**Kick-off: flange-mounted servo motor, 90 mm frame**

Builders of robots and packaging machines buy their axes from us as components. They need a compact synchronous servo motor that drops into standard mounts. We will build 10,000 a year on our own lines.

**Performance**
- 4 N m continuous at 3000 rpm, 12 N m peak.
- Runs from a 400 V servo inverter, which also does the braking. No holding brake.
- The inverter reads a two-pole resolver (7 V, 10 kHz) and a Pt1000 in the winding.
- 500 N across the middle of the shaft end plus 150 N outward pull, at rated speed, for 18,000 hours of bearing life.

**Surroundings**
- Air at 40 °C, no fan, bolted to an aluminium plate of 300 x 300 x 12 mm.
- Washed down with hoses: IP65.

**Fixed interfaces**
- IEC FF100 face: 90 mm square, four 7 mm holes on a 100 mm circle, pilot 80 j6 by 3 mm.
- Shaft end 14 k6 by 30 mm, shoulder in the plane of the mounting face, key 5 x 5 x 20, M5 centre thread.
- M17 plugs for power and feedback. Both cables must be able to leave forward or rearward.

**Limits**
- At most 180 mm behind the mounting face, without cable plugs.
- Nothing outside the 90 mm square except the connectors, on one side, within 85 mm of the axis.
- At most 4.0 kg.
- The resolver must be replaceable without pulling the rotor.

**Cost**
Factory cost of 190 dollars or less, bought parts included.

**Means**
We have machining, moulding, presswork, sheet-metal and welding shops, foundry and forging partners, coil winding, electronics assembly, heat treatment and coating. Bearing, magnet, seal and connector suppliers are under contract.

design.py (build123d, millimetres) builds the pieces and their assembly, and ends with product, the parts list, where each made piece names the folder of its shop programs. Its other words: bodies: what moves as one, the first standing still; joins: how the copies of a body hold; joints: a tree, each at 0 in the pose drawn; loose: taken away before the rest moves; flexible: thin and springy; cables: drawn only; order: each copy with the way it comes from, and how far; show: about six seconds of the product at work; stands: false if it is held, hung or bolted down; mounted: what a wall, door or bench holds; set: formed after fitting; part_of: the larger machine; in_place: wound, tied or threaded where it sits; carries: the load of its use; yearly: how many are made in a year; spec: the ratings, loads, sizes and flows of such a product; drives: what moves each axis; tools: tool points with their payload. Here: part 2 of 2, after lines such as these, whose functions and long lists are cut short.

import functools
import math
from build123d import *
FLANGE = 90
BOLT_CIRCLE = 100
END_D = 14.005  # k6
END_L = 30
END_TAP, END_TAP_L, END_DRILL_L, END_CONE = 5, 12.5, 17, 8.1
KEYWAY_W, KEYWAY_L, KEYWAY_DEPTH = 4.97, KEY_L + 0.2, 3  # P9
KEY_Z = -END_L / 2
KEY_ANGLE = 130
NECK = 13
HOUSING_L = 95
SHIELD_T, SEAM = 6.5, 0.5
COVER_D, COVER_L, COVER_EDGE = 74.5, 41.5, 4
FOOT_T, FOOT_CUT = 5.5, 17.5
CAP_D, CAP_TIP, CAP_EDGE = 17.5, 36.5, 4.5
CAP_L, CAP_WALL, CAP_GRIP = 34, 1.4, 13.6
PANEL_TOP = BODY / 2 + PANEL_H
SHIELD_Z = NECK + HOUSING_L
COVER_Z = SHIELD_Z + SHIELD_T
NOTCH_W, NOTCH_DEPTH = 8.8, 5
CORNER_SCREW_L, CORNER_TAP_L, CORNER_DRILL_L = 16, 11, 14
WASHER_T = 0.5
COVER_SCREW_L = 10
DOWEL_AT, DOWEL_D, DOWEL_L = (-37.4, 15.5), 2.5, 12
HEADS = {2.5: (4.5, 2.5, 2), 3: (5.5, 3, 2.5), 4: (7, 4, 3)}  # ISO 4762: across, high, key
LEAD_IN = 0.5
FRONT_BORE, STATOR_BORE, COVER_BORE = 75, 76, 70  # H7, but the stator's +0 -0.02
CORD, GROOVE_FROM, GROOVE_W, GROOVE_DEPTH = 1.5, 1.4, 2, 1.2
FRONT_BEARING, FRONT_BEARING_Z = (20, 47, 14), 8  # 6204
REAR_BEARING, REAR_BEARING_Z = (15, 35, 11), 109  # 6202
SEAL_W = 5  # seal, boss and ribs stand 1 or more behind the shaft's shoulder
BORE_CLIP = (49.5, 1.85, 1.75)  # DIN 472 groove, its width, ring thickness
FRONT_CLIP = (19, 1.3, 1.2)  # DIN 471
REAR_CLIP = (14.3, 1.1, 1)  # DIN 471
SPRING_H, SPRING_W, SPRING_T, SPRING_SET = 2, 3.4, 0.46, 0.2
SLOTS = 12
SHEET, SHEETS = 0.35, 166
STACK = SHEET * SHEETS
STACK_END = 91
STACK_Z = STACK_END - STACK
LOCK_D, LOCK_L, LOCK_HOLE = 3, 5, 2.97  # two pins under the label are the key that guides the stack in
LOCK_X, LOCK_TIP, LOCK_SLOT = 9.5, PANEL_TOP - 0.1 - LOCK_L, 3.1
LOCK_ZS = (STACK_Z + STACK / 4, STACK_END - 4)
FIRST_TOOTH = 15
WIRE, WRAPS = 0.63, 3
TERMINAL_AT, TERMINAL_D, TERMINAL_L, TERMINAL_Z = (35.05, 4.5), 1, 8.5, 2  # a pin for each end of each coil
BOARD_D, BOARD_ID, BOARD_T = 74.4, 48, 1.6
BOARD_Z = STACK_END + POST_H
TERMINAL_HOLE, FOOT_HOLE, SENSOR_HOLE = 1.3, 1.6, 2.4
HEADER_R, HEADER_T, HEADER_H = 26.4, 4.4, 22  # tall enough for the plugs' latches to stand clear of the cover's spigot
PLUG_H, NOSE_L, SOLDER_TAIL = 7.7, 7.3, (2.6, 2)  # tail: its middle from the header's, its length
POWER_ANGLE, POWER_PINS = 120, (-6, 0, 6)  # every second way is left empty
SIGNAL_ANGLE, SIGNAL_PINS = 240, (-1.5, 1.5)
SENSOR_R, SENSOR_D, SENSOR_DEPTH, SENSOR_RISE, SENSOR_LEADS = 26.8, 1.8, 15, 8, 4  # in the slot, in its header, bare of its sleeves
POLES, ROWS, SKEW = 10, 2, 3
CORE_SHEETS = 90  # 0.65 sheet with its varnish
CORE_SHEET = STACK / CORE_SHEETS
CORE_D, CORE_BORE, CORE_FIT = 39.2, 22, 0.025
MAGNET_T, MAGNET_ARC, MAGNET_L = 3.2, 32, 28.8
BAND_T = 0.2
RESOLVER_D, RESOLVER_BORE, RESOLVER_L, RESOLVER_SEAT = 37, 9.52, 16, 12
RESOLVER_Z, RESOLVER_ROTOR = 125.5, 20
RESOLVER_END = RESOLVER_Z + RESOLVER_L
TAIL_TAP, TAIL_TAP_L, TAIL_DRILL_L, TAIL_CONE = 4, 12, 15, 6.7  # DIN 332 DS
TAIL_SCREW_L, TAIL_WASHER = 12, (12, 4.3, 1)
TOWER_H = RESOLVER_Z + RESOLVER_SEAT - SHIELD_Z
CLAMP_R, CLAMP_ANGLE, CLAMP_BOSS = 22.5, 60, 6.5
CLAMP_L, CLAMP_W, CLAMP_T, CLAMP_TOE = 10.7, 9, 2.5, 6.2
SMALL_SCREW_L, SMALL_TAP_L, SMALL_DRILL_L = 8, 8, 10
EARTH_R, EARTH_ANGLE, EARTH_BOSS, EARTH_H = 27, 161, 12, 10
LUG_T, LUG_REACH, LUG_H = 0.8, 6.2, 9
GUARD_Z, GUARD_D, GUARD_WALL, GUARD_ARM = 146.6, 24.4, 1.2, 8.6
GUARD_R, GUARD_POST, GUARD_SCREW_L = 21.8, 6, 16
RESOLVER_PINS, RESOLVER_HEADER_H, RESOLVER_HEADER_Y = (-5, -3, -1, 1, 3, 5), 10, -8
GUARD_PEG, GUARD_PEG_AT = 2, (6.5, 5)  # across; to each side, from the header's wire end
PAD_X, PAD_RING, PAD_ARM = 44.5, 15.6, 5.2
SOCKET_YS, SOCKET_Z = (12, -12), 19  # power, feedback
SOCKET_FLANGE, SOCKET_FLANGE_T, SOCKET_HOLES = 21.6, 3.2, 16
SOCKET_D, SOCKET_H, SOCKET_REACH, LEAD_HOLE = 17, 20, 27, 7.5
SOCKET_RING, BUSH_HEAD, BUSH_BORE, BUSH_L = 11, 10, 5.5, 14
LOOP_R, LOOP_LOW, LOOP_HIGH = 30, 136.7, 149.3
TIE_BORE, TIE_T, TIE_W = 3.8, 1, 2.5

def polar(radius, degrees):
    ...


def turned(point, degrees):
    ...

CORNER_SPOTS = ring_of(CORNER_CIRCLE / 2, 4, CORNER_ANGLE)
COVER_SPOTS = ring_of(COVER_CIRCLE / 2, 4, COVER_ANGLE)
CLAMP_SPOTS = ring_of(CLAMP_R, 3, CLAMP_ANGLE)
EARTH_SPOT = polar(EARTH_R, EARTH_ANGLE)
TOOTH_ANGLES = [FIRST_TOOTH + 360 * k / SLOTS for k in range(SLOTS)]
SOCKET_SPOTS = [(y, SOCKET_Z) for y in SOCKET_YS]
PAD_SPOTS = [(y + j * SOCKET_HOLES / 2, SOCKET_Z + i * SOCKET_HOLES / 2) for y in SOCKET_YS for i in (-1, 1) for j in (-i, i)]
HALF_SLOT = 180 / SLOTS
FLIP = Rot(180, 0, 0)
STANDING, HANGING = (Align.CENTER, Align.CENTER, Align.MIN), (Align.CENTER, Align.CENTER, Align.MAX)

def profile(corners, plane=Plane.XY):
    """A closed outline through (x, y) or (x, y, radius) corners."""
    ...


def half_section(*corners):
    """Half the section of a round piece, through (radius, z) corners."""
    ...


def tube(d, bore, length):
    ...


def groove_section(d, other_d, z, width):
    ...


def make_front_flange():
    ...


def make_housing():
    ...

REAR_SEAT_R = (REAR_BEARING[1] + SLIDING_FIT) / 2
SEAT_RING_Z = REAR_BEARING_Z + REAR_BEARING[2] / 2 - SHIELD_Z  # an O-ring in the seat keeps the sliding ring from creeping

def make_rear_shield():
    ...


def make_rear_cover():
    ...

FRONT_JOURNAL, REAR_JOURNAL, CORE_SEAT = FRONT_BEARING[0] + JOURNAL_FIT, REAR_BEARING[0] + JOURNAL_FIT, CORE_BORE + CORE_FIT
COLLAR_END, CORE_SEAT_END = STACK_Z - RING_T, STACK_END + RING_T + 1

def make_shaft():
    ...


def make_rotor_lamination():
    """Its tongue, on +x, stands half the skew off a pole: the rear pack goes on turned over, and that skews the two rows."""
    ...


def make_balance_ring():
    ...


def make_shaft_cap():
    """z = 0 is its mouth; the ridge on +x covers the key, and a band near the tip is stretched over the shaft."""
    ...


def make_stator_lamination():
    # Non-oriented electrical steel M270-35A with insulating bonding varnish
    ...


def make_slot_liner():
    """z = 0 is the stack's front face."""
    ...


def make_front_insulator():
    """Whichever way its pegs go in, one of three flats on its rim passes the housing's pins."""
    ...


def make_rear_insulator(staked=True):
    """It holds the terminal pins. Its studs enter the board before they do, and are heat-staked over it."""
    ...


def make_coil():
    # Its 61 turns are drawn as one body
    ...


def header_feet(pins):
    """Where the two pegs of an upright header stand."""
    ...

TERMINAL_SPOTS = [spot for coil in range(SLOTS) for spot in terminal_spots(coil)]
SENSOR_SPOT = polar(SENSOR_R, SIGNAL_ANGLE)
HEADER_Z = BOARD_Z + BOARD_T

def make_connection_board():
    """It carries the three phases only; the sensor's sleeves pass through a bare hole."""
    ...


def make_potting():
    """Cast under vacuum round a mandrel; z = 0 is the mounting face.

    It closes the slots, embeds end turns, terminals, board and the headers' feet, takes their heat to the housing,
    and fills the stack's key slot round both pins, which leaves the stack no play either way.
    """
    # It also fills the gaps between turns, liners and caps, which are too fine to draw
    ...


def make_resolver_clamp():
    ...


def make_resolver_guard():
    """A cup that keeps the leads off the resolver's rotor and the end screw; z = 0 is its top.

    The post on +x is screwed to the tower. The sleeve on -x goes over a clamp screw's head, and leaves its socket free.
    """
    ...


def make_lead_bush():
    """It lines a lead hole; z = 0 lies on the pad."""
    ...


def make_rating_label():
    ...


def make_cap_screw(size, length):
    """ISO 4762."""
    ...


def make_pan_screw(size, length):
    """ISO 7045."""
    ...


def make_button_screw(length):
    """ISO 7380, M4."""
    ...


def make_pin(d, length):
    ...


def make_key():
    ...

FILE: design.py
def make_bearing_ring(bearing, outer):
    """The outer ring takes in the balls and seals."""
    bore, outside, width = bearing
    between = bore + 0.32 * (outside - bore)
    with BuildPart() as ring:
        add(tube(outside, between + 0.1, width) if outer else tube(between, bore, width))
        chamfer(ring.edges().filter_by(GeomType.CIRCLE).group_by(SortBy.RADIUS)[-1 if outer else 0], 0.5)
        # the balls' track in the inner ring's raceway
        with Locations((0, 0, width / 2)):
            Torus((bore + outside) / 4, (outside - bore) / 7 + 0.02 * (not outer), mode=Mode.ADD if outer else Mode.SUBTRACT)
        if outer:
            for z in (0, width - 0.3):
                revolve(groove_section(between, outside - 0.3 * (outside - bore), z, 0.3), Axis.Z, mode=Mode.SUBTRACT)
    return ring.part


def make_circlip(clip, band):
    """Its band lies outside the groove's diameter on a shaft, and (negative) inside it in a bore."""
    groove, _, thickness = clip
    lug_r = groove / 2 + math.copysign(1.8, band)
    with BuildPart() as circlip:
        with BuildSketch():
            Circle(groove / 2 + max(band, 0))
            Circle(groove / 2 + min(band, 0), mode=Mode.SUBTRACT)
            with PolarLocations(lug_r, 2, -160 / lug_r, 320 / lug_r, endpoint=True):
                Circle(1.7)
                Circle(0.8, mode=Mode.SUBTRACT)
            with Locations((groove / 2, 0)):
                Rectangle(groove / 2, 3, mode=Mode.SUBTRACT)
        extrude(amount=thickness)
    return circlip.part


def make_wave_spring():
    """Three waves with a gap."""
    # It is 3.8 high when free, and is drawn pressed together to just over its room
    mean, swing = REAR_SEAT_R - 0.2 - SPRING_W / 2, (SPRING_H + SPRING_SET - SPRING_T) / 2
    with BuildPart() as spring:
        for angle in range(5, 360, 10):
            with BuildSketch(Plane.XZ.rotated((0, 0, angle))):
                with Locations((mean, SPRING_H / 2 + swing * math.sin(math.radians(3 * angle)))):
                    Rectangle(SPRING_W, SPRING_T)
        loft()
    return spring.part


def make_shaft_seal():
    shaft, seat = FRONT_JOURNAL / 2, FRONT_BEARING[1] / 2 + 0.1
    with BuildPart() as seal:
        revolve(half_section((shaft + 0.3, 0), (seat - 0.3, 0), (seat, 0.3), (seat, SEAL_W - 0.5), (seat - 0.3, SEAL_W), (seat - 1.6, SEAL_W), (seat - 1.6, 1.4),
                             (shaft + 2, 1.4), (shaft + 2, SEAL_W - 0.8), (shaft + 0.8, SEAL_W - 0.8), (shaft - 0.15, SEAL_W - 1.7), (shaft + 0.8, 1.4)), Axis.Z)
    return seal.part


def make_o_ring(bore):
    with BuildPart() as ring:
        Torus((bore + CORD) / 2, CORD / 2)
    return ring.part


def make_magnet():
    with BuildPart() as magnet:
        revolve(groove_section(CORE_D + 0.04, CORE_D + 2 * MAGNET_T, 0, MAGNET_L), Axis.Z, MAGNET_ARC)
    return magnet.part


def make_resolver_stator():
    """The clamps bear on its shoulder; slacken them to set the commutation angle."""
    with BuildPart() as stator:
        add(tube(RESOLVER_D, RESOLVER_ROTOR + 0.6, RESOLVER_SEAT))
        add(tube(RESOLVER_D - 6, RESOLVER_ROTOR + 0.6, RESOLVER_L))
    return stator.part


def make_sensor():
    """It is pushed in between two coils; z = 0 is the stack's rear face.

    Element and leads lie in two closed PTFE sleeves, which end inside its header, far above all that is live:
    reinforced insulation to IEC 61800-5-1.
    """
    with BuildPart() as sensor:
        top = HEADER_Z - STACK_END + SENSOR_RISE
        revolve(half_section((0, -SENSOR_DEPTH), (SENSOR_D / 2 - 0.4, -SENSOR_DEPTH), (SENSOR_D / 2, 1 - SENSOR_DEPTH), (SENSOR_D / 2, top), (0, top)), Axis.Z)
    return sensor.part


def plug_nose(pins, play):
    """The keyed nose of a plug."""
    half = pins[-1] + 1.5 + play
    return [(-1.3 - play, -half), (0.5, -half), (1.3 + play, 0.8 - half), (1.3 + play, half), (-1.3 - play, half)]


def header_body(pins, high):
    """A shroud with its mouth at that height, and on +x the ramp for the plug's latch."""
    side = HEADER_T / 2
    with BuildPart() as header:
        Box(HEADER_T, 2 * pins[-1] + 6.6, high, align=STANDING)
        extrude(profile(plug_nose(pins, 0.05), Plane.XY.offset(high - NOSE_L - 0.1)), amount=high, mode=Mode.SUBTRACT)
        extrude(profile([(side, high - 3), (side + 0.6, high - 3), (side, high - 1)], Plane.XZ), amount=1, both=True)
    return header.part


def upright_header(pins):
    with BuildPart() as header:
        add(header_body(pins, HEADER_H))
        with Locations(*header_feet(pins)):
            Cylinder(FOOT_HOLE / 2 - 0.05, BOARD_T - 0.2, align=HANGING)
    return header.part


def make_power_header():
    """Surface-mounted: no metal passes through the board toward the end turns."""
    with BuildPart() as header:
        add(upright_header(POWER_PINS))
        with Locations(*[(SOLDER_TAIL[0], y) for y in POWER_PINS]):
            Box(SOLDER_TAIL[1], 0.8, 0.4, align=STANDING)
    return header.part


def make_sensor_header():
    """It is crimped to the sensor's leads, which enter from below, and has no metal at the board."""
    with BuildPart() as header:
        add(upright_header(SIGNAL_PINS))
        Box(HEADER_T - 1.6, HEADER_T, SENSOR_RISE + SENSOR_LEADS, align=STANDING, mode=Mode.SUBTRACT)
    return header.part


def make_resolver_header():
    """It is crimped to the resolver's leads, and lies on its -x side."""
    with BuildPart() as header:
        add(header_body(RESOLVER_PINS, RESOLVER_HEADER_H))
        with BuildSketch(Plane.YZ.offset(-HEADER_T / 2)):
            with Locations(*[(side * GUARD_PEG_AT[0], GUARD_PEG_AT[1]) for side in (-1, 1)]):
                Circle(GUARD_PEG / 2 + 0.04)
        extrude(amount=-2 * GUARD_WALL)
    return header.part


def make_plug(pins):
    """z = 0 lies on the header's mouth."""
    with BuildPart() as plug:
        Box(HEADER_T, 2 * pins[-1] + 3.9, PLUG_H, align=STANDING)
        extrude(profile(plug_nose(pins, 0)), amount=-NOSE_L)
        latch = [(2.2, 2), (2.9, 2), (2.9, -3.05), (2.3, -3.05), (2.3, -3.5), (3.1, -4.6), (3.7, -4.6), (3.7, 5), (2.9, 5), (2.9, 3.2), (2.2, 3.2)]
        extrude(profile(latch, Plane.XZ), amount=1.5, both=True)
    return plug.part


def make_earth_lug():
    """Its barrel stands upright on -y."""
    with BuildPart() as lug:
        with BuildSketch():
            Circle(4)
            Rectangle(3, LUG_REACH, align=(Align.CENTER, Align.MAX))
            Circle(4.3 / 2, mode=Mode.SUBTRACT)
        extrude(amount=LUG_T)
        with Locations((0, -LUG_REACH)):
            Cylinder(1.6, LUG_H, align=STANDING)
    return lug.part


def make_cable_tie():
    """Drawn tight; its head lies on +x."""
    with BuildPart() as tie:
        add(tube(TIE_BORE + 2 * TIE_T, TIE_BORE, TIE_W))
        with Locations((TIE_BORE / 2 + 0.3, 0, TIE_W / 2)):
            Box(3.6, 4.2, 4.5, align=(Align.MIN, Align.CENTER, Align.CENTER))
    return tie.part


def make_socket(pins):
    """Angled, rotatable M17 x 1 socket with the stock 21.6 square flange; z = 0 is its flange's face, its mouth points to +x."""
    # Its thread is left plain
    axis, r, floor = Plane.YZ.shift_origin((0, 0, SOCKET_H)), SOCKET_D / 2, SOCKET_REACH - 10
    with BuildPart() as socket:
        with BuildSketch():
            RectangleRounded(SOCKET_FLANGE, SOCKET_FLANGE, 2.5)
            with GridLocations(SOCKET_HOLES, SOCKET_HOLES, 2, 2):
                Circle(2.7 / 2, mode=Mode.SUBTRACT)
        extrude(amount=SOCKET_FLANGE_T)
        revolve(half_section((0, 0), (r, 0), (r, 8), (r - 0.8, 8), (r - 0.8, SOCKET_H), (0, SOCKET_H)), Axis.Z)
        revolve(profile([(-r, SOCKET_H), (-r, SOCKET_H + r - 0.3, 4), (11, SOCKET_H + r - 0.3), (11, SOCKET_H + r + 1), (15, SOCKET_H + r + 1), (15, SOCKET_H + r),
                         (SOCKET_REACH - LEAD_IN, SOCKET_H + r), (SOCKET_REACH, SOCKET_H + r - LEAD_IN), (SOCKET_REACH, SOCKET_H)], Plane.XZ), Axis(axis.origin, (1, 0, 0)))
        # flutes over the screws
        with BuildSketch(Plane.XY.offset(SOCKET_FLANGE_T)):
            with GridLocations(SOCKET_HOLES, SOCKET_HOLES, 2, 2):
                Circle(HEADS[2.5][0] / 2 + 0.25)
        extrude(amount=SOCKET_H + r, mode=Mode.SUBTRACT)
        # way for the leads, recess for the O-ring
        Cylinder(LEAD_HOLE / 2, SOCKET_H, align=STANDING, mode=Mode.SUBTRACT)
        Cylinder(SOCKET_RING / 2 + CORD, GROOVE_DEPTH, align=STANDING, mode=Mode.SUBTRACT)
        # mouth with its key and pins
        with BuildSketch(axis.offset(floor)):
            Circle(r - 1.3)
            with Locations((0, r - 1.3)):
                Rectangle(1.6, 1.6, mode=Mode.SUBTRACT)
        extrude(amount=SOCKET_REACH, mode=Mode.SUBTRACT)
        with BuildSketch(axis.offset(floor)):
            for count, radius, d in pins:
                with PolarLocations(radius, count):
                    Circle(d / 2)
        extrude(amount=7)
    return socket.part


# Places

MOTOR = Pos(0, 0, FLANGE / 2) * Plane.YZ.location
GROOVE_Z = GROOVE_FROM + GROOVE_W / 2
TOWER_Z = SHIELD_Z + TOWER_H
PACK = CORE_SHEETS // ROWS
ON_GUARD = MOTOR * Plane((0, RESOLVER_HEADER_Y, GUARD_Z + HEADER_T / 2), x_dir=(0, 0, 1), z_dir=(0, 1, 0)).location
TIE_ANGLES = (150, 60, 255, 310)  # two ties on each harness


def at(z, angle=0, radius=0):
    return MOTOR * Rot(0, 0, angle) * Pos(radius, 0, z)


def over(spot, z):
    return MOTOR * Pos(*spot, z)


def on_pad(y, z, height=0):
    return MOTOR * Plane((PAD_X + height, y, COVER_Z + z), x_dir=(0, 0, -1), z_dir=(1, 0, 0)).location


if __name__ == "__main__":
    stator_sheet, rotor_sheet, liner, coil, magnet = make_stator_lamination(), make_rotor_lamination(), make_slot_liner(), make_coil(), make_magnet()
    balance_ring, clamp, washer, socket_ring = make_balance_ring(), make_resolver_clamp(), tube(7, 4.3, WASHER_T), make_o_ring(SOCKET_RING)
    bush, lock_pin, terminal, tie = make_lead_bush(), make_pin(LOCK_D, LOCK_L), make_pin(TERMINAL_D, TERMINAL_L), make_cable_tie()
    corner_screw, small_screw, cover_screw = make_cap_screw(4, CORNER_SCREW_L), make_cap_screw(3, SMALL_SCREW_L), make_pan_screw(3, COVER_SCREW_L)
    socket_screw = make_cap_screw(2.5, SMALL_SCREW_L)
    magnet_places = [at(STACK_Z + (row + 0.5) * STACK / ROWS - MAGNET_L / 2, KEY_ANGLE + (0.5 - row) * SKEW + 360 * k / POLES - MAGNET_ARC / 2) for row in range(ROWS) for k in range(POLES)]
    assembly = Compound(children=[
        at(0) * make_front_flange(),  # Front flange-1
        at(NECK) * make_housing(),  # Housing-1
        at(SHIELD_Z) * make_rear_shield(),  # Rear shield-1
        at(COVER_Z) * make_rear_cover(),  # Rear cover-1
        Pos(NECK + HOUSING_L / 2, 0, FLANGE / 2 + PANEL_TOP) * make_rating_label(),  # Rating label-1
        *[Pos(z, LOCK_X, FLANGE / 2 + LOCK_TIP) * lock_pin for z in LOCK_ZS],  # Stator pin
        *[at(STACK_Z + k * SHEET, FIRST_TOOTH) * stator_sheet for k in range(SHEETS)],  # Stator lamination
        *[at(STACK_Z, angle + HALF_SLOT) * liner for angle in TOOTH_ANGLES],  # Slot liner
        at(STACK_Z, FIRST_TOOTH) * FLIP * make_front_insulator(),  # Front insulator-1
        at(STACK_END, FIRST_TOOTH) * make_rear_insulator(),  # Rear insulator-1
        *[at(STACK_Z + STACK / 2, angle) * coil for angle in TOOTH_ANGLES],  # Coil
        *[over(spot, STACK_END + TERMINAL_Z) * terminal for spot in TERMINAL_SPOTS],  # Terminal pin
        over(SENSOR_SPOT, STACK_END) * make_sensor(),  # Temperature sensor-1
        at(BOARD_Z) * make_connection_board(),  # Connection board-1
        at(0) * make_potting(),  # Potting-1
        at(HEADER_Z, POWER_ANGLE, HEADER_R) * make_power_header(),  # Power header-1
        at(HEADER_Z, SIGNAL_ANGLE, HEADER_R) * make_sensor_header(),  # Sensor header-1
        at(HEADER_Z + HEADER_H, POWER_ANGLE, HEADER_R) * make_plug(POWER_PINS),  # Power plug-1
        at(HEADER_Z + HEADER_H, SIGNAL_ANGLE, HEADER_R) * make_plug(SIGNAL_PINS),  # Sensor plug-1
        at(0, KEY_ANGLE) * make_shaft(),  # Shaft-1
        at(KEY_Z, KEY_ANGLE, END_D / 2 - KEYWAY_DEPTH) * make_key(),  # Key-1
        at(CAP_L - CAP_TIP, KEY_ANGLE) * make_shaft_cap(),  # Shaft cap-1
        *[at(STACK_Z + k * CORE_SHEET, KEY_ANGLE) * rotor_sheet for k in range(PACK)],  # Rotor lamination
        *[at(STACK_Z + (k + 1) * CORE_SHEET, KEY_ANGLE) * FLIP * rotor_sheet for k in range(PACK, CORE_SHEETS)],  # Rotor lamination
        *[place * magnet for place in magnet_places],  # Magnet
        *[at(z) * balance_ring for z in (COLLAR_END, STACK_END)],  # Balance ring
        at(STACK_Z) * tube(CORE_D + 2 * MAGNET_T + 2 * BAND_T, CORE_D + 2 * MAGNET_T, STACK),  # Retaining band-1
        at(FRONT_BEARING_Z) * make_bearing_ring(FRONT_BEARING, outer=True),  # Front bearing outer ring-1
        at(FRONT_BEARING_Z) * make_bearing_ring(FRONT_BEARING, outer=False),  # Front bearing inner ring-1
        at(REAR_BEARING_Z) * make_bearing_ring(REAR_BEARING, outer=True),  # Rear bearing outer ring-1
        at(REAR_BEARING_Z) * make_bearing_ring(REAR_BEARING, outer=False),  # Rear bearing inner ring-1
        at(FRONT_BEARING_Z - BORE_CLIP[2], 90) * make_circlip(BORE_CLIP, -3.6),  # Bore circlip-1
        at(FRONT_BEARING_Z - FRONT_CLIP[2]) * make_circlip(FRONT_CLIP, 2.4),  # Front shaft circlip-1
        at(REAR_BEARING_Z + REAR_BEARING[2]) * make_circlip(REAR_CLIP, 2),  # Rear shaft circlip-1
        at(REAR_BEARING_Z + REAR_BEARING[2]) * make_wave_spring(),  # Wave spring-1
        at(FRONT_BEARING_Z - BORE_CLIP[2] - SEAL_W) * make_shaft_seal(),  # Shaft seal-1
        at(NECK + GROOVE_Z) * make_o_ring(FRONT_BORE - 2 * CORD),  # Front O-ring-1
        at(SHIELD_Z - GROOVE_Z) * make_o_ring(STATOR_BORE - 2 * CORD),  # Rear O-ring-1
        at(COVER_Z + GROOVE_Z) * make_o_ring(COVER_BORE - 2 * CORD),  # Cover O-ring-1
        at(SHIELD_Z + SEAT_RING_Z) * make_o_ring(REAR_BEARING[1]),  # Bearing O-ring-1
        *[over(spot, NOTCH_DEPTH) * FLIP * washer for spot in CORNER_SPOTS],  # Lock washer
        *[over(spot, COVER_Z) * washer for spot in CORNER_SPOTS],  # Lock washer
        *[over(spot, NOTCH_DEPTH - WASHER_T) * FLIP * corner_screw for spot in CORNER_SPOTS],  # Corner screw
        *[over(spot, COVER_Z + WASHER_T) * corner_screw for spot in CORNER_SPOTS],  # Corner screw
        *[over(spot, COVER_Z + FOOT_T) * cover_screw for spot in COVER_SPOTS],  # Cover screw
        over(DOWEL_AT, SHIELD_Z + (SHIELD_T - DOWEL_L) / 2) * make_pin(DOWEL_D, DOWEL_L),  # Dowel-1
        at(RESOLVER_Z) * make_resolver_stator(),  # Resolver stator-1
        at(RESOLVER_Z) * tube(RESOLVER_ROTOR, RESOLVER_BORE, RESOLVER_L),  # Resolver rotor-1
        at(RESOLVER_END) * tube(*TAIL_WASHER),  # End washer-1
        at(RESOLVER_END + TAIL_WASHER[2]) * make_button_screw(TAIL_SCREW_L),  # End screw-1
        *[at(TOWER_Z, CLAMP_ANGLE + 120 * k, CLAMP_R) * clamp for k in range(3)],  # Resolver clamp
        *[over(spot, TOWER_Z + CLAMP_T) * small_screw for spot in CLAMP_SPOTS],  # Clamp screw
        at(GUARD_Z) * make_resolver_guard(),  # Resolver guard-1
        at(GUARD_Z, 0, GUARD_R) * make_pan_screw(3, GUARD_SCREW_L),  # Guard screw-1
        ON_GUARD * make_resolver_header(),  # Resolver header-1
        ON_GUARD * Pos(0, 0, RESOLVER_HEADER_H) * make_plug(RESOLVER_PINS),  # Resolver plug-1
        *[at(LOOP_HIGH, angle, LOOP_R) * Rot(90, 0, -90) * Pos(0, 0, -TIE_W / 2) * tie for angle in TIE_ANGLES],  # Cable tie
        at(SHIELD_Z + EARTH_H, EARTH_ANGLE, EARTH_R) * make_earth_lug(),  # Earth lug-1
        over(EARTH_SPOT, SHIELD_Z + EARTH_H + LUG_T) * washer,  # Lock washer-9
        over(EARTH_SPOT, SHIELD_Z + EARTH_H + LUG_T + WASHER_T) * make_pan_screw(4, SMALL_SCREW_L),  # Earth screw-1
        on_pad(*SOCKET_SPOTS[0]) * make_socket([(6, 4, 1)]),  # Power socket-1
        on_pad(*SOCKET_SPOTS[1]) * make_socket([(9, 4.6, 0.6), (3, 1.6, 0.6)]),  # Feedback socket-1
        *[on_pad(*spot, GROOVE_DEPTH / 2) * socket_ring for spot in SOCKET_SPOTS],  # Socket O-ring
        *[on_pad(*spot) * bush for spot in SOCKET_SPOTS],  # Lead bush
        *[on_pad(*spot, SOCKET_FLANGE_T) * socket_screw for spot in PAD_SPOTS],  # Socket screw
    ])


# The product

def copies(name, count):
    return [f"{name}-{k + 1}" for k in range(count)]


def lead(d, colour, *stations):
    """A lead on the frame through (point, direction) stations in the motor's own coordinates."""
    return {"d": d, "finish": f"{colour} plastic",
            "through": [["frame", [z, x, y + FLANGE / 2], [w, u, v]] for (x, y, z), (u, v, w) in stations]}


def round_the_tower(angle, z, way, radius=LOOP_R):
    """A station that runs round the axis: way is +1 from +x toward +y."""
    return (*polar(radius, angle), z), (*polar(way, angle + 90), 0)


def in_bundle(stations, out, up):
    """The stations of a lead that lies so far outward and to the rear of its harness's middle at the first of them."""
    (x, y, _), last = stations[0]
    aside, found = Vector(x, y).normalized() * out + (0, 0, up), []
    for point, way in stations:
        bend = Vector(last).cross(Vector(way))
        aside = aside.rotate(Axis((0, 0, 0), bend), Vector(last).get_angle(Vector(way))) if bend.length > 1e-6 else aside
        found.append((tuple(aside + point), way))
        last = way
    return found


def hairpin(side, angle):
    """From the lower run, which leads away from the sockets, up to the upper one; side is +1 for power and -1 for feedback."""
    return [round_the_tower(side * angle, LOOP_LOW, side), ((*polar(LOOP_R, side * (angle + 12)), (LOOP_LOW + LOOP_HIGH) / 2), ALONG), round_the_tower(side * angle, LOOP_HIGH, -side)]


def to_socket(side, *angles):
    """Along the upper run, down to a lead hole, through its bush and up to the socket's contacts."""
    y, z, x, bend = side * SOCKET_YS[0], COVER_Z + SOCKET_Z, PAD_X - BUSH_L, 5.5
    return [*[round_the_tower(side * angle, LOOP_HIGH, -side) for angle in (*angles, 45)], ((x - bend, y, z + bend + 1), (0, 0, -1)),
            ((x + 0.5, y, z), (1, 0, 0)), ((PAD_X + SOCKET_H, y, z), (1, 0, 0))]


def from_plug(angle, y):
    return turned((HEADER_R, y, HEADER_Z + HEADER_H + PLUG_H), angle), ALONG


ALONG, ON_GUARD_Z = (0, 0, 1), GUARD_Z + HEADER_T / 2
POWER_LOOP, FEEDBACK_RUN = [*hairpin(1, 168), *to_socket(1, 150, 105, 60)], to_socket(-1, 105, 75)
RESOLVER_LEADS = list(zip(RESOLVER_PINS, ("red", "black", "yellow", "blue", "white", "orange")))
REAR, FRONT, FAR, UP = [1, 0, 0], [-1, 0, 0], [0, 1, 0], [0, 0, 1]
STATOR_SHEETS, ROTOR_SHEETS = copies("Stator lamination", SHEETS), copies("Rotor lamination", CORE_SHEETS)
COILS, LINERS, MAGNETS = copies("Coil", SLOTS), copies("Slot liner", SLOTS), copies("Magnet", ROWS * POLES)
TERMINALS, TIES = copies("Terminal pin", 2 * SLOTS), copies("Cable tie", len(TIE_ANGLES))
RESOLVER = "frameless brushless resolver, size 15, 2 poles, 7 V 10 kHz, ratio 0.5, with leads"
CAST = {"material": "aluminium A380", "finish": "#b0aa9e cast aluminium"}


def put(names, way, travel):
    return {"put": [names] if isinstance(names, str) else names, "from": way, "travel": travel}


product = {
    "name": "Synchronous servo motor, frame 90, 4 N m, 3000 rpm",
    "yearly": 10000,
    "pieces": {
        "Front flange": {"folder": "front_flange", **CAST},
        "Housing": {"folder": "housing", "material": "aluminium 6063-T6", "finish": "aluminium"},
        "Rear shield": {"folder": "rear_shield", **CAST},
        "Rear cover": {"folder": "rear_cover", **CAST},
        "Rating label": {"folder": "rating_label", "material": "PET", "finish": "#b4bcc0 plastic"},
        "Stator lamination": {"folder": "stator_lamination", "material": "electrical steel M270-35A", "finish": "steel"},
        # the winding may reach 146 C, so these four are grades for 155 C, entered by family:
        # liners of PET film between aramid papers, insulators of PET-GF30 V0, and a board of FR5
        "Slot liner": {"folder": "slot_liner", "material": "PET", "finish": "white plastic"},
        "Front insulator": {"folder": "front_insulator", "material": "PET", "finish": "#e0d3a4 plastic"},
        "Rear insulator": {"folder": "rear_insulator", "material": "PET", "finish": "#e0d3a4 plastic", "set": True},
        "Connection board": {"folder": "connection_board", "material": "FR4"},
        "Shaft": {"folder": "shaft", "material": "steel C45", "finish": "steel"},
        "Shaft cap": {"folder": "shaft_cap", "material": "TPE", "finish": "#f1d200 plastic"},
        "Rotor lamination": {"folder": "rotor_lamination", "material": "steel DC01", "finish": "steel"},
        "Balance ring": {"folder": "balance_ring", "material": "brass C260", "finish": "brass"},
        "Resolver clamp": {"folder": "resolver_clamp", "material": "structural steel S355", "finish": "zinc steel"},
        "Resolver guard": {"folder": "resolver_guard", "material": "PA6-GF30 V0", "finish": "black plastic"},
        "Lead bush": {"folder": "lead_bush", "material": "silicone", "finish": "black rubber"},
        "Coil": {"bought": f"enamelled copper winding wire {WIRE}, grade 2, class H, 61 turns", "material": "copper", "finish": "copper", "grams": 26},
        # the terminal pin's knurl, 1.15 across and 2.5 long, cuts into its moulded seat; it is drawn plain
        "Terminal pin": {"bought": f"tinned bronze terminal pin {TERMINAL_D} x {TERMINAL_L}, knurled at one end", "material": "phosphor bronze", "finish": "tin"},
        "Potting": {"bought": "filled epoxy casting resin, class H, 180 C, 1.2 W/m K, 18 kV/mm", "material": "epoxy", "finish": "#3b342c plastic", "grams": 86},
        "Magnet": {"bought": "NdFeB arc magnet N45UH, R22.8 x R19.6 x 28.8", "material": "NdFeB", "finish": "nickel", "grams": 8.1},
        "Retaining band": {"bought": f"glass fibre and epoxy banding tape {BAND_T}", "material": "glass fibre", "finish": "#d9d2a0 plastic", "grams": 3.2},
        "Temperature sensor": {"bought": "Pt1000 winding sensor with leads, double-sleeved, reinforced insulation 4 kV, 1 mA", "finish": "white plastic", "grams": 0.3},
        "Power header": {"bought": "elevated surface-mount header, pitch 3, 5 ways, 600 V 13 A, 150 C", "material": "PPS-GF40", "finish": "black plastic", "grams": 3},
        "Sensor header": {"bought": "crimp header with pegs, pitch 3, 2 ways, 150 C", "material": "PPS-GF40", "finish": "black plastic", "grams": 1.2},
        "Resolver header": {"bought": "crimp header with pegs, pitch 2, 6 ways, 150 C", "material": "PPS-GF40", "finish": "black plastic", "grams": 1},
        "Power plug": {"bought": "crimp plug with latch, pitch 3, 5 ways, 600 V 13 A, 150 C", "material": "PPS-GF40", "finish": "white plastic", "grams": 1.2},
        "Sensor plug": {"bought": "crimp plug with latch, pitch 3, 2 ways, 150 C", "material": "PPS-GF40", "finish": "white plastic", "grams": 0.6},
        "Resolver plug": {"bought": "crimp plug with latch, pitch 2, 6 ways, 150 C", "material": "PPS-GF40", "finish": "white plastic", "grams": 1},
        "Cable tie": {"bought": f"cable tie {TIE_W} x 100, PA46, 150 C", "material": "PA6", "finish": "white plastic"},
        "Key": {"bought": "parallel key DIN 6885 A 5x5x20", "material": "steel C45", "finish": "steel"},
        # both bearings are sealed, with C3 play and grease for 160 C
        "Front bearing outer ring": {"bought": "BEARING 6204"},
        "Front bearing inner ring": {"bought": "BEARING 6204"},
        "Rear bearing outer ring": {"bought": "BEARING 6202"},
        "Rear bearing inner ring": {"bought": "BEARING 6202"},
        "Bore circlip": {"bought": "circlip DIN 472 47x1.75", "material": "spring steel", "finish": "blackened steel", "flexible": True},
        "Front shaft circlip": {"bought": "circlip DIN 471 20x1.2", "material": "spring steel", "finish": "blackened steel", "flexible": True},
        "Rear shaft circlip": {"bought": "circlip DIN 471 15x1", "material": "spring steel", "finish": "blackened steel", "flexible": True},
        "Wave spring": {"bought": "wave spring for a 35 bore, 3.8 high, 90 N at 2", "material": "spring steel", "finish": "steel", "flexible": True},
        "Shaft seal": {"bought": f"radial shaft seal 20x47x{SEAL_W} FKM", "material": "rubber FKM", "finish": "black rubber", "grams": 10},
        "Front O-ring": {"bought": f"ORING {FRONT_BORE - 2 * CORD:.0f}x{CORD}", "material": "rubber FKM"},
        "Rear O-ring": {"bought": f"ORING {STATOR_BORE - 2 * CORD:.0f}x{CORD}", "material": "rubber FKM"},
        "Cover O-ring": {"bought": f"ORING {COVER_BORE - 2 * CORD:.0f}x{CORD}", "material": "rubber FKM"},
        "Bearing O-ring": {"bought": f"ORING {REAR_BEARING[1]}x{CORD}", "material": "rubber FKM"},
        "Socket O-ring": {"bought": f"ORING {SOCKET_RING}x{CORD}", "material": "rubber FKM"},
        "Lock washer": {"bought": "ribbed lock washer S4, 7x4.3x0.5", "material": "spring steel", "finish": "blackened steel"},

        "Corner screw": {"bought": f"ISO4762 M4x{CORNER_SCREW_L}", "finish": "blackened steel"},
        # the end screw and all small screws go in with medium thread locker, those of the clamps and the guard at 0.5 N m
        "Cover screw": {"bought": f"ISO7045 M3x{COVER_SCREW_L}", "finish": "blackened steel"},
        "Clamp screw": {"bought": f"ISO4762 M3x{SMALL_SCREW_L}"},
        "Guard screw": {"bought": f"ISO7045 M3x{GUARD_SCREW_L}"},
        "Socket screw": {"bought": f"ISO4762 M2.5x{SMALL_SCREW_L}"},
        "End screw": {"bought": f"ISO7380 M{TAIL_TAP}x{TAIL_SCREW_L}", "material": "stainless steel 304", "finish": "stainless steel"},
        "End washer": {"bought": "large washer ISO 7093 M4, 12x4.3x1", "material": "stainless steel 304", "finish": "stainless steel"},
        "Earth screw": {"bought": f"ISO7045 M4x{SMALL_SCREW_L}"},
        "Dowel": {"bought": f"ISO2338 {DOWEL_D}x{DOWEL_L}"},
        "Stator pin": {"bought": f"ISO2338 {LOCK_D}x{LOCK_L}"},
        "Resolver stator": {"bought": RESOLVER, "finish": "steel", "grams": 50},
        "Resolver rotor": {"bought": RESOLVER, "finish": "copper", "grams": 20},
        "Earth lug": {"bought": "ring terminal M4, bent 90 degrees, 1 mm2, tinned", "material": "copper", "finish": "tin"},
        "Power socket": {"bought": "angled rotatable M17 power socket, flange 21.6 square, 5 + PE, 630 V 14 A, IP67", "material": "zinc", "finish": "nickel", "grams": 55},
        "Feedback socket": {"bought": "angled rotatable M17 signal socket, flange 21.6 square, 12 pins, IP67", "material": "zinc", "finish": "nickel", "grams": 55},
    },
    "bodies": {
        "frame": ["Housing-1"],
        "rotor": ["Shaft-1", "Key-1", *ROTOR_SHEETS, *MAGNETS, *copies("Balance ring", 2), "Retaining band-1", "Front bearing inner ring-1",
                  "Rear bearing inner ring-1", "Front shaft circlip-1", "Rear shaft circlip-1", "Resolver rotor-1", "End washer-1", "End screw-1"],
        "cap": ["Shaft cap-1"],
    },
    "joins": [
        *[[name, "Housing-1", "press"] for name in [*STATOR_SHEETS, *copies("Stator pin", 2)]],
        *[[sheet, "Shaft-1", "press"] for sheet in ROTOR_SHEETS],
        # the sheets' varnish is baked; the other bonds inside are epoxy for 180 C
        *[[a, b, "glue"] for sheets in (STATOR_SHEETS, ROTOR_SHEETS) for a, b in zip(sheets, sheets[1:])],
        # each magnet is bonded to its whole half of the core
        *[[name, ROTOR_SHEETS[k // POLES * PACK + PACK // 2], "glue"] for k, name in enumerate(MAGNETS)],
        *[["Retaining band-1", name, "glue"] for name in MAGNETS],
        ["Balance ring-1", ROTOR_SHEETS[0], "glue"], ["Balance ring-2", ROTOR_SHEETS[-1], "glue"],
        *[[name, insulator, "tie"] for name in COILS for insulator in ("Front insulator-1", "Rear insulator-1")],
        *[[name, "Rear insulator-1", "press"] for name in TERMINALS], *[[name, COILS[k // 2], "solder"] for k, name in enumerate(TERMINALS)],
        *[[name, "Connection board-1", "solder"] for name in [*TERMINALS, "Power header-1"]], ["Rear insulator-1", "Connection board-1", "stake"],
        *[["Potting-1", name, "glue"] for name in ["Housing-1", *COILS, "Connection board-1", "Power header-1", "Sensor header-1", "Temperature sensor-1"]],
        *[[f"{name} plug-1", f"{name} header-1", "snap"] for name in ("Power", "Sensor", "Resolver")], ["Resolver header-1", "Resolver guard-1", "press"],
        ["Front bearing outer ring-1", "Front flange-1", "press"], ["Shaft seal-1", "Front flange-1", "press"],
        ["Front bearing inner ring-1", "Shaft-1", "press"], ["Rear bearing inner ring-1", "Shaft-1", "press"],
        ["Key-1", "Shaft-1", "press"],
        ["Dowel-1", "Rear shield-1", "press"], ["Rating label-1", "Housing-1", "glue"],
    ],
    "joints": [
        {"name": "shaft", "type": "hinge", "on": "frame", "moves": "rotor", "at": [0, 0, FLANGE / 2], "axis": REAR},
        # the shipping cap only sticks on the shaft, and is pulled off before use
        {"name": "cap", "type": "slide", "on": "rotor", "moves": "cap", "at": [-END_L, 0, FLANGE / 2], "axis": FRONT, "range": [0, 2 * END_L], "loose": True},
    ],
    # all twelve coils and twenty magnets drive it, at 3000 rpm rated and 6000 at most
    "drives": [{"joint": "shaft", "by": ["Coil-1", "Magnet-1"], "rated": 4, "peak": 12, "speed": 18000, "brake": False}],
    "tools": [{"on": "Shaft-1", "at": [KEY_Z, 0, FLANGE / 2], "payload_kg": 50}],
    # Power: 560 V DC link of an outside servo inverter, 3.2 A rated and 10.2 A peak a phase.
    #   The fuses, the overcurrent and overheat trips, braking and safe torque off are the inverter's.
    #   Power socket - U, V, W, 0.75 mm2 ETFE - power plug - header J1 - connection board - terminal pins - twelve coils in star.
    #   Power socket - earth, 0.75 mm2 - lug and screw on the rear shield.
    # Resolver: 7 V at 10 kHz, 50 mA, from the inverter. Feedback socket - excitation, sine and cosine pairs - resolver plug - its header - resolver stator.
    # Temperature: 1 mA from the inverter's Pt1000 input. Feedback socket - one pair - sensor plug - its header - sensor. It has no copper on the board.
    # Power and feedback are two tied harnesses, on opposite sides of the tower. Their loops let the cover lift 90 and lie beside the motor while plugged in.
    "cables": [
        *[lead(1.5, colour, from_plug(POWER_ANGLE, y), *in_bundle([round_the_tower(POWER_ANGLE + 15 + 2 * y, LOOP_LOW, 1, LOOP_R - 1.5), *POWER_LOOP], *place))
          for y, colour, place in zip(POWER_PINS, ("black", "brown", "grey"), ((0.8, 0.8), (-0.8, 0.8), (0.8, -0.8)))],
        lead(1.5, "green", (turned((EARTH_R, -LUG_REACH, SHIELD_Z + EARTH_H + LUG_H), EARTH_ANGLE), ALONG), *in_bundle(POWER_LOOP, -0.8, -0.8)),
        *[lead(0.9, colour, ((x / 2, -RESOLVER_D / 2 + 4.5, RESOLVER_END), ALONG), ((0.7 * x, -RESOLVER_D / 2 + 4.5, ON_GUARD_Z - 4), ALONG), ((x, RESOLVER_HEADER_Y, ON_GUARD_Z), (0, 1, 0)))
          for x, colour in RESOLVER_LEADS],
        *[lead(0.9, colour, ((x, RESOLVER_HEADER_Y + RESOLVER_HEADER_H + PLUG_H, ON_GUARD_Z), (0, 1, 0)), ((-10, 19 + x / 2, LOOP_HIGH), (-1, 0, 0)),
               round_the_tower(175, LOOP_HIGH, 1, 20.5 + x / 2), *in_bundle(FEEDBACK_RUN, k // 3 - 1, k % 3 - 1)) for k, (x, colour) in enumerate(RESOLVER_LEADS)],
        *[lead(0.9, colour, (turned((SENSOR_R, y / 3, HEADER_Z + SENSOR_RISE), SIGNAL_ANGLE), ALONG),
               (turned((SENSOR_R, y / 2, HEADER_Z + SENSOR_RISE + SENSOR_LEADS), SIGNAL_ANGLE), ALONG)) for y, colour in zip(SIGNAL_PINS, ("white", "purple"))],
        *[lead(0.9, colour, from_plug(SIGNAL_ANGLE, y), *in_bundle([*hairpin(-1, 144), *FEEDBACK_RUN], 1, y / 3)) for y, colour in zip(SIGNAL_PINS, ("white", "purple"))],
    ],
    "order": [
        {"group": "board", "steps": [{"put": ["Connection board-1"]}, put("Power header-1", REAR, 10)]},
        {"group": "rear insulator", "steps": [{"put": ["Rear insulator-1"]}, put(TERMINALS, REAR, 10)]},
        # the winder wraps each coil's ends round its two pins; the wraps are soldered before the board goes on, and the board from its open side
        {"group": "stator", "steps": [
            {"put": STATOR_SHEETS[:1]}, *[put(sheet, REAR, 5) for sheet in STATOR_SHEETS[1:]],
            put(LINERS, REAR, STACK + 10), put("Front insulator-1", FRONT, 10), put("@rear insulator", REAR, 10),
            {"put": COILS, "in_place": "wound"}, put("@board", REAR, 10), put("Temperature sensor-1", REAR, 30), put("Sensor header-1", REAR, 15)]},
        {"group": "wound housing", "steps": [
            {"put": ["Housing-1"]}, put(copies("Stator pin", 2), UP, 10), put("@stator", REAR, HOUSING_L), {"put": ["Potting-1"], "in_place": "poured"}]},
        {"group": "rotor", "steps": [
            {"put": ["Shaft-1"]}, put("Balance ring-1", REAR, 120),
            # each half of the core is baked first and pressed on as one pack
            *[put(sheet, REAR, 120) for sheet in ROTOR_SHEETS[:PACK]], put(MAGNETS[:POLES], REAR, 120),
            *[put(sheet, REAR, 90) for sheet in ROTOR_SHEETS[PACK:]], put(MAGNETS[POLES:], REAR, 90),
            put("Balance ring-2", REAR, 55), {"put": ["Retaining band-1"], "in_place": "wound"},
            put(["Rear bearing outer ring-1", "Rear bearing inner ring-1"], REAR, 40), put("Rear shaft circlip-1", REAR, 30)]},
        {"group": "shield", "steps": [
            {"put": ["Rear shield-1"]}, put("Dowel-1", REAR, 40), put("Rear O-ring-1", FRONT, 10), put("Cover O-ring-1", REAR, 30),
            put("Wave spring-1", FRONT, 25), put("Bearing O-ring-1", FRONT, 20)]},
        # the cover is wired and tested on the bench: each socket's leads go through its bush, are tied, and end in their plugs and the earth lug
        {"group": "cover", "steps": [
            {"put": ["Rear cover-1"]}, put(copies("Lead bush", 2), FAR, 20), put(copies("Socket O-ring", 2), FAR, 10),
            put(["Power socket-1", "Feedback socket-1"], FAR, 10), put(copies("Socket screw", 8), FAR, 40)]},
        {"group": "end screw", "steps": [{"put": ["End screw-1"]}, put("End washer-1", FRONT, 15)]},
        *[{"group": f"screw {k}", "steps": [{"put": [screw]}, put(f"Lock washer-{k}", REAR if k <= 4 else FRONT, 20)]}
          for k, screw in enumerate([*copies("Corner screw", 8), "Earth screw-1"], 1)],
        {"put": ["Front flange-1"]},
        put(["Front bearing outer ring-1", "Front bearing inner ring-1"], FRONT, 30), put("Bore circlip-1", FRONT, 15),
        put("@rotor", REAR, 60), put("Front shaft circlip-1", FRONT, 45), put("Shaft seal-1", FRONT, 45), put("Front O-ring-1", REAR, 135),
        put("@wound housing", REAR, 135), *[put(f"@screw {k}", FRONT, 30) for k in range(1, 5)],
        put("@shield", REAR, 45), *[put(f"@screw {k}", REAR, 45) for k in range(5, 9)],
        put(["Resolver stator-1", "Resolver rotor-1"], REAR, 25), put("@end screw", REAR, 20), put(copies("Resolver clamp", 3), REAR, 10), put(copies("Clamp screw", 3), REAR, 20),
        put("Earth lug-1", REAR, 30), put("@screw 9", REAR, 40), put("Resolver guard-1", REAR, 15), put("Guard screw-1", REAR, 25), put("Resolver header-1", REAR, 10),
        # the wired cover stands beside the motor while its lug and three plugs go on
        put(["Power plug-1", "Sensor plug-1"], REAR, 35), put("Resolver plug-1", UP, 15), {"put": TIES, "in_place": "tied"},
        put("@cover", REAR, 45), put(copies("Cover screw", 4), REAR, 50),
        put("Key-1", [0, *polar(1, KEY_ANGLE)], 10), put("Rating label-1", UP, 10), put("Shaft cap-1", FRONT, 35),
    ],
    "show": [{"move": {"cap": 2 * END_L}, "seconds": 1}, {"move": {"shaft": 90}, "seconds": 0.7}, {"move": {"shaft": -180}, "seconds": 1},
             {"move": {"shaft": 1440}, "seconds": 3.3, "steady": True}],
    "carries": [{"on": ["Shaft-1"], "newtons": 500}, {"on": ["Shaft-1"], "newtons": 150, "way": FRONT}],
    "part_of": "servo axis of a robot or machine, fed by its inverter",
    "stands": False,
    "mounted": ["Front flange-1"],
    "spec": {
        "grams": 3600,
        "size": [CAP_TIP + COVER_Z + COVER_L, None, FLANGE],
        "mates": [["Front flange-1", f"PCD {BOLT_CIRCLE}"], ["Shaft-1", f"M{END_TAP}"]],
        "loads": [{"joint": "shaft", "newton_metres": 12}],
        # 1250 W at the shaft, bolted to a plate of 300 x 300 x 12 aluminium or better, which takes most of the heat
        "volts": 400, "watts": 1250, "ip": 65,
    },
}
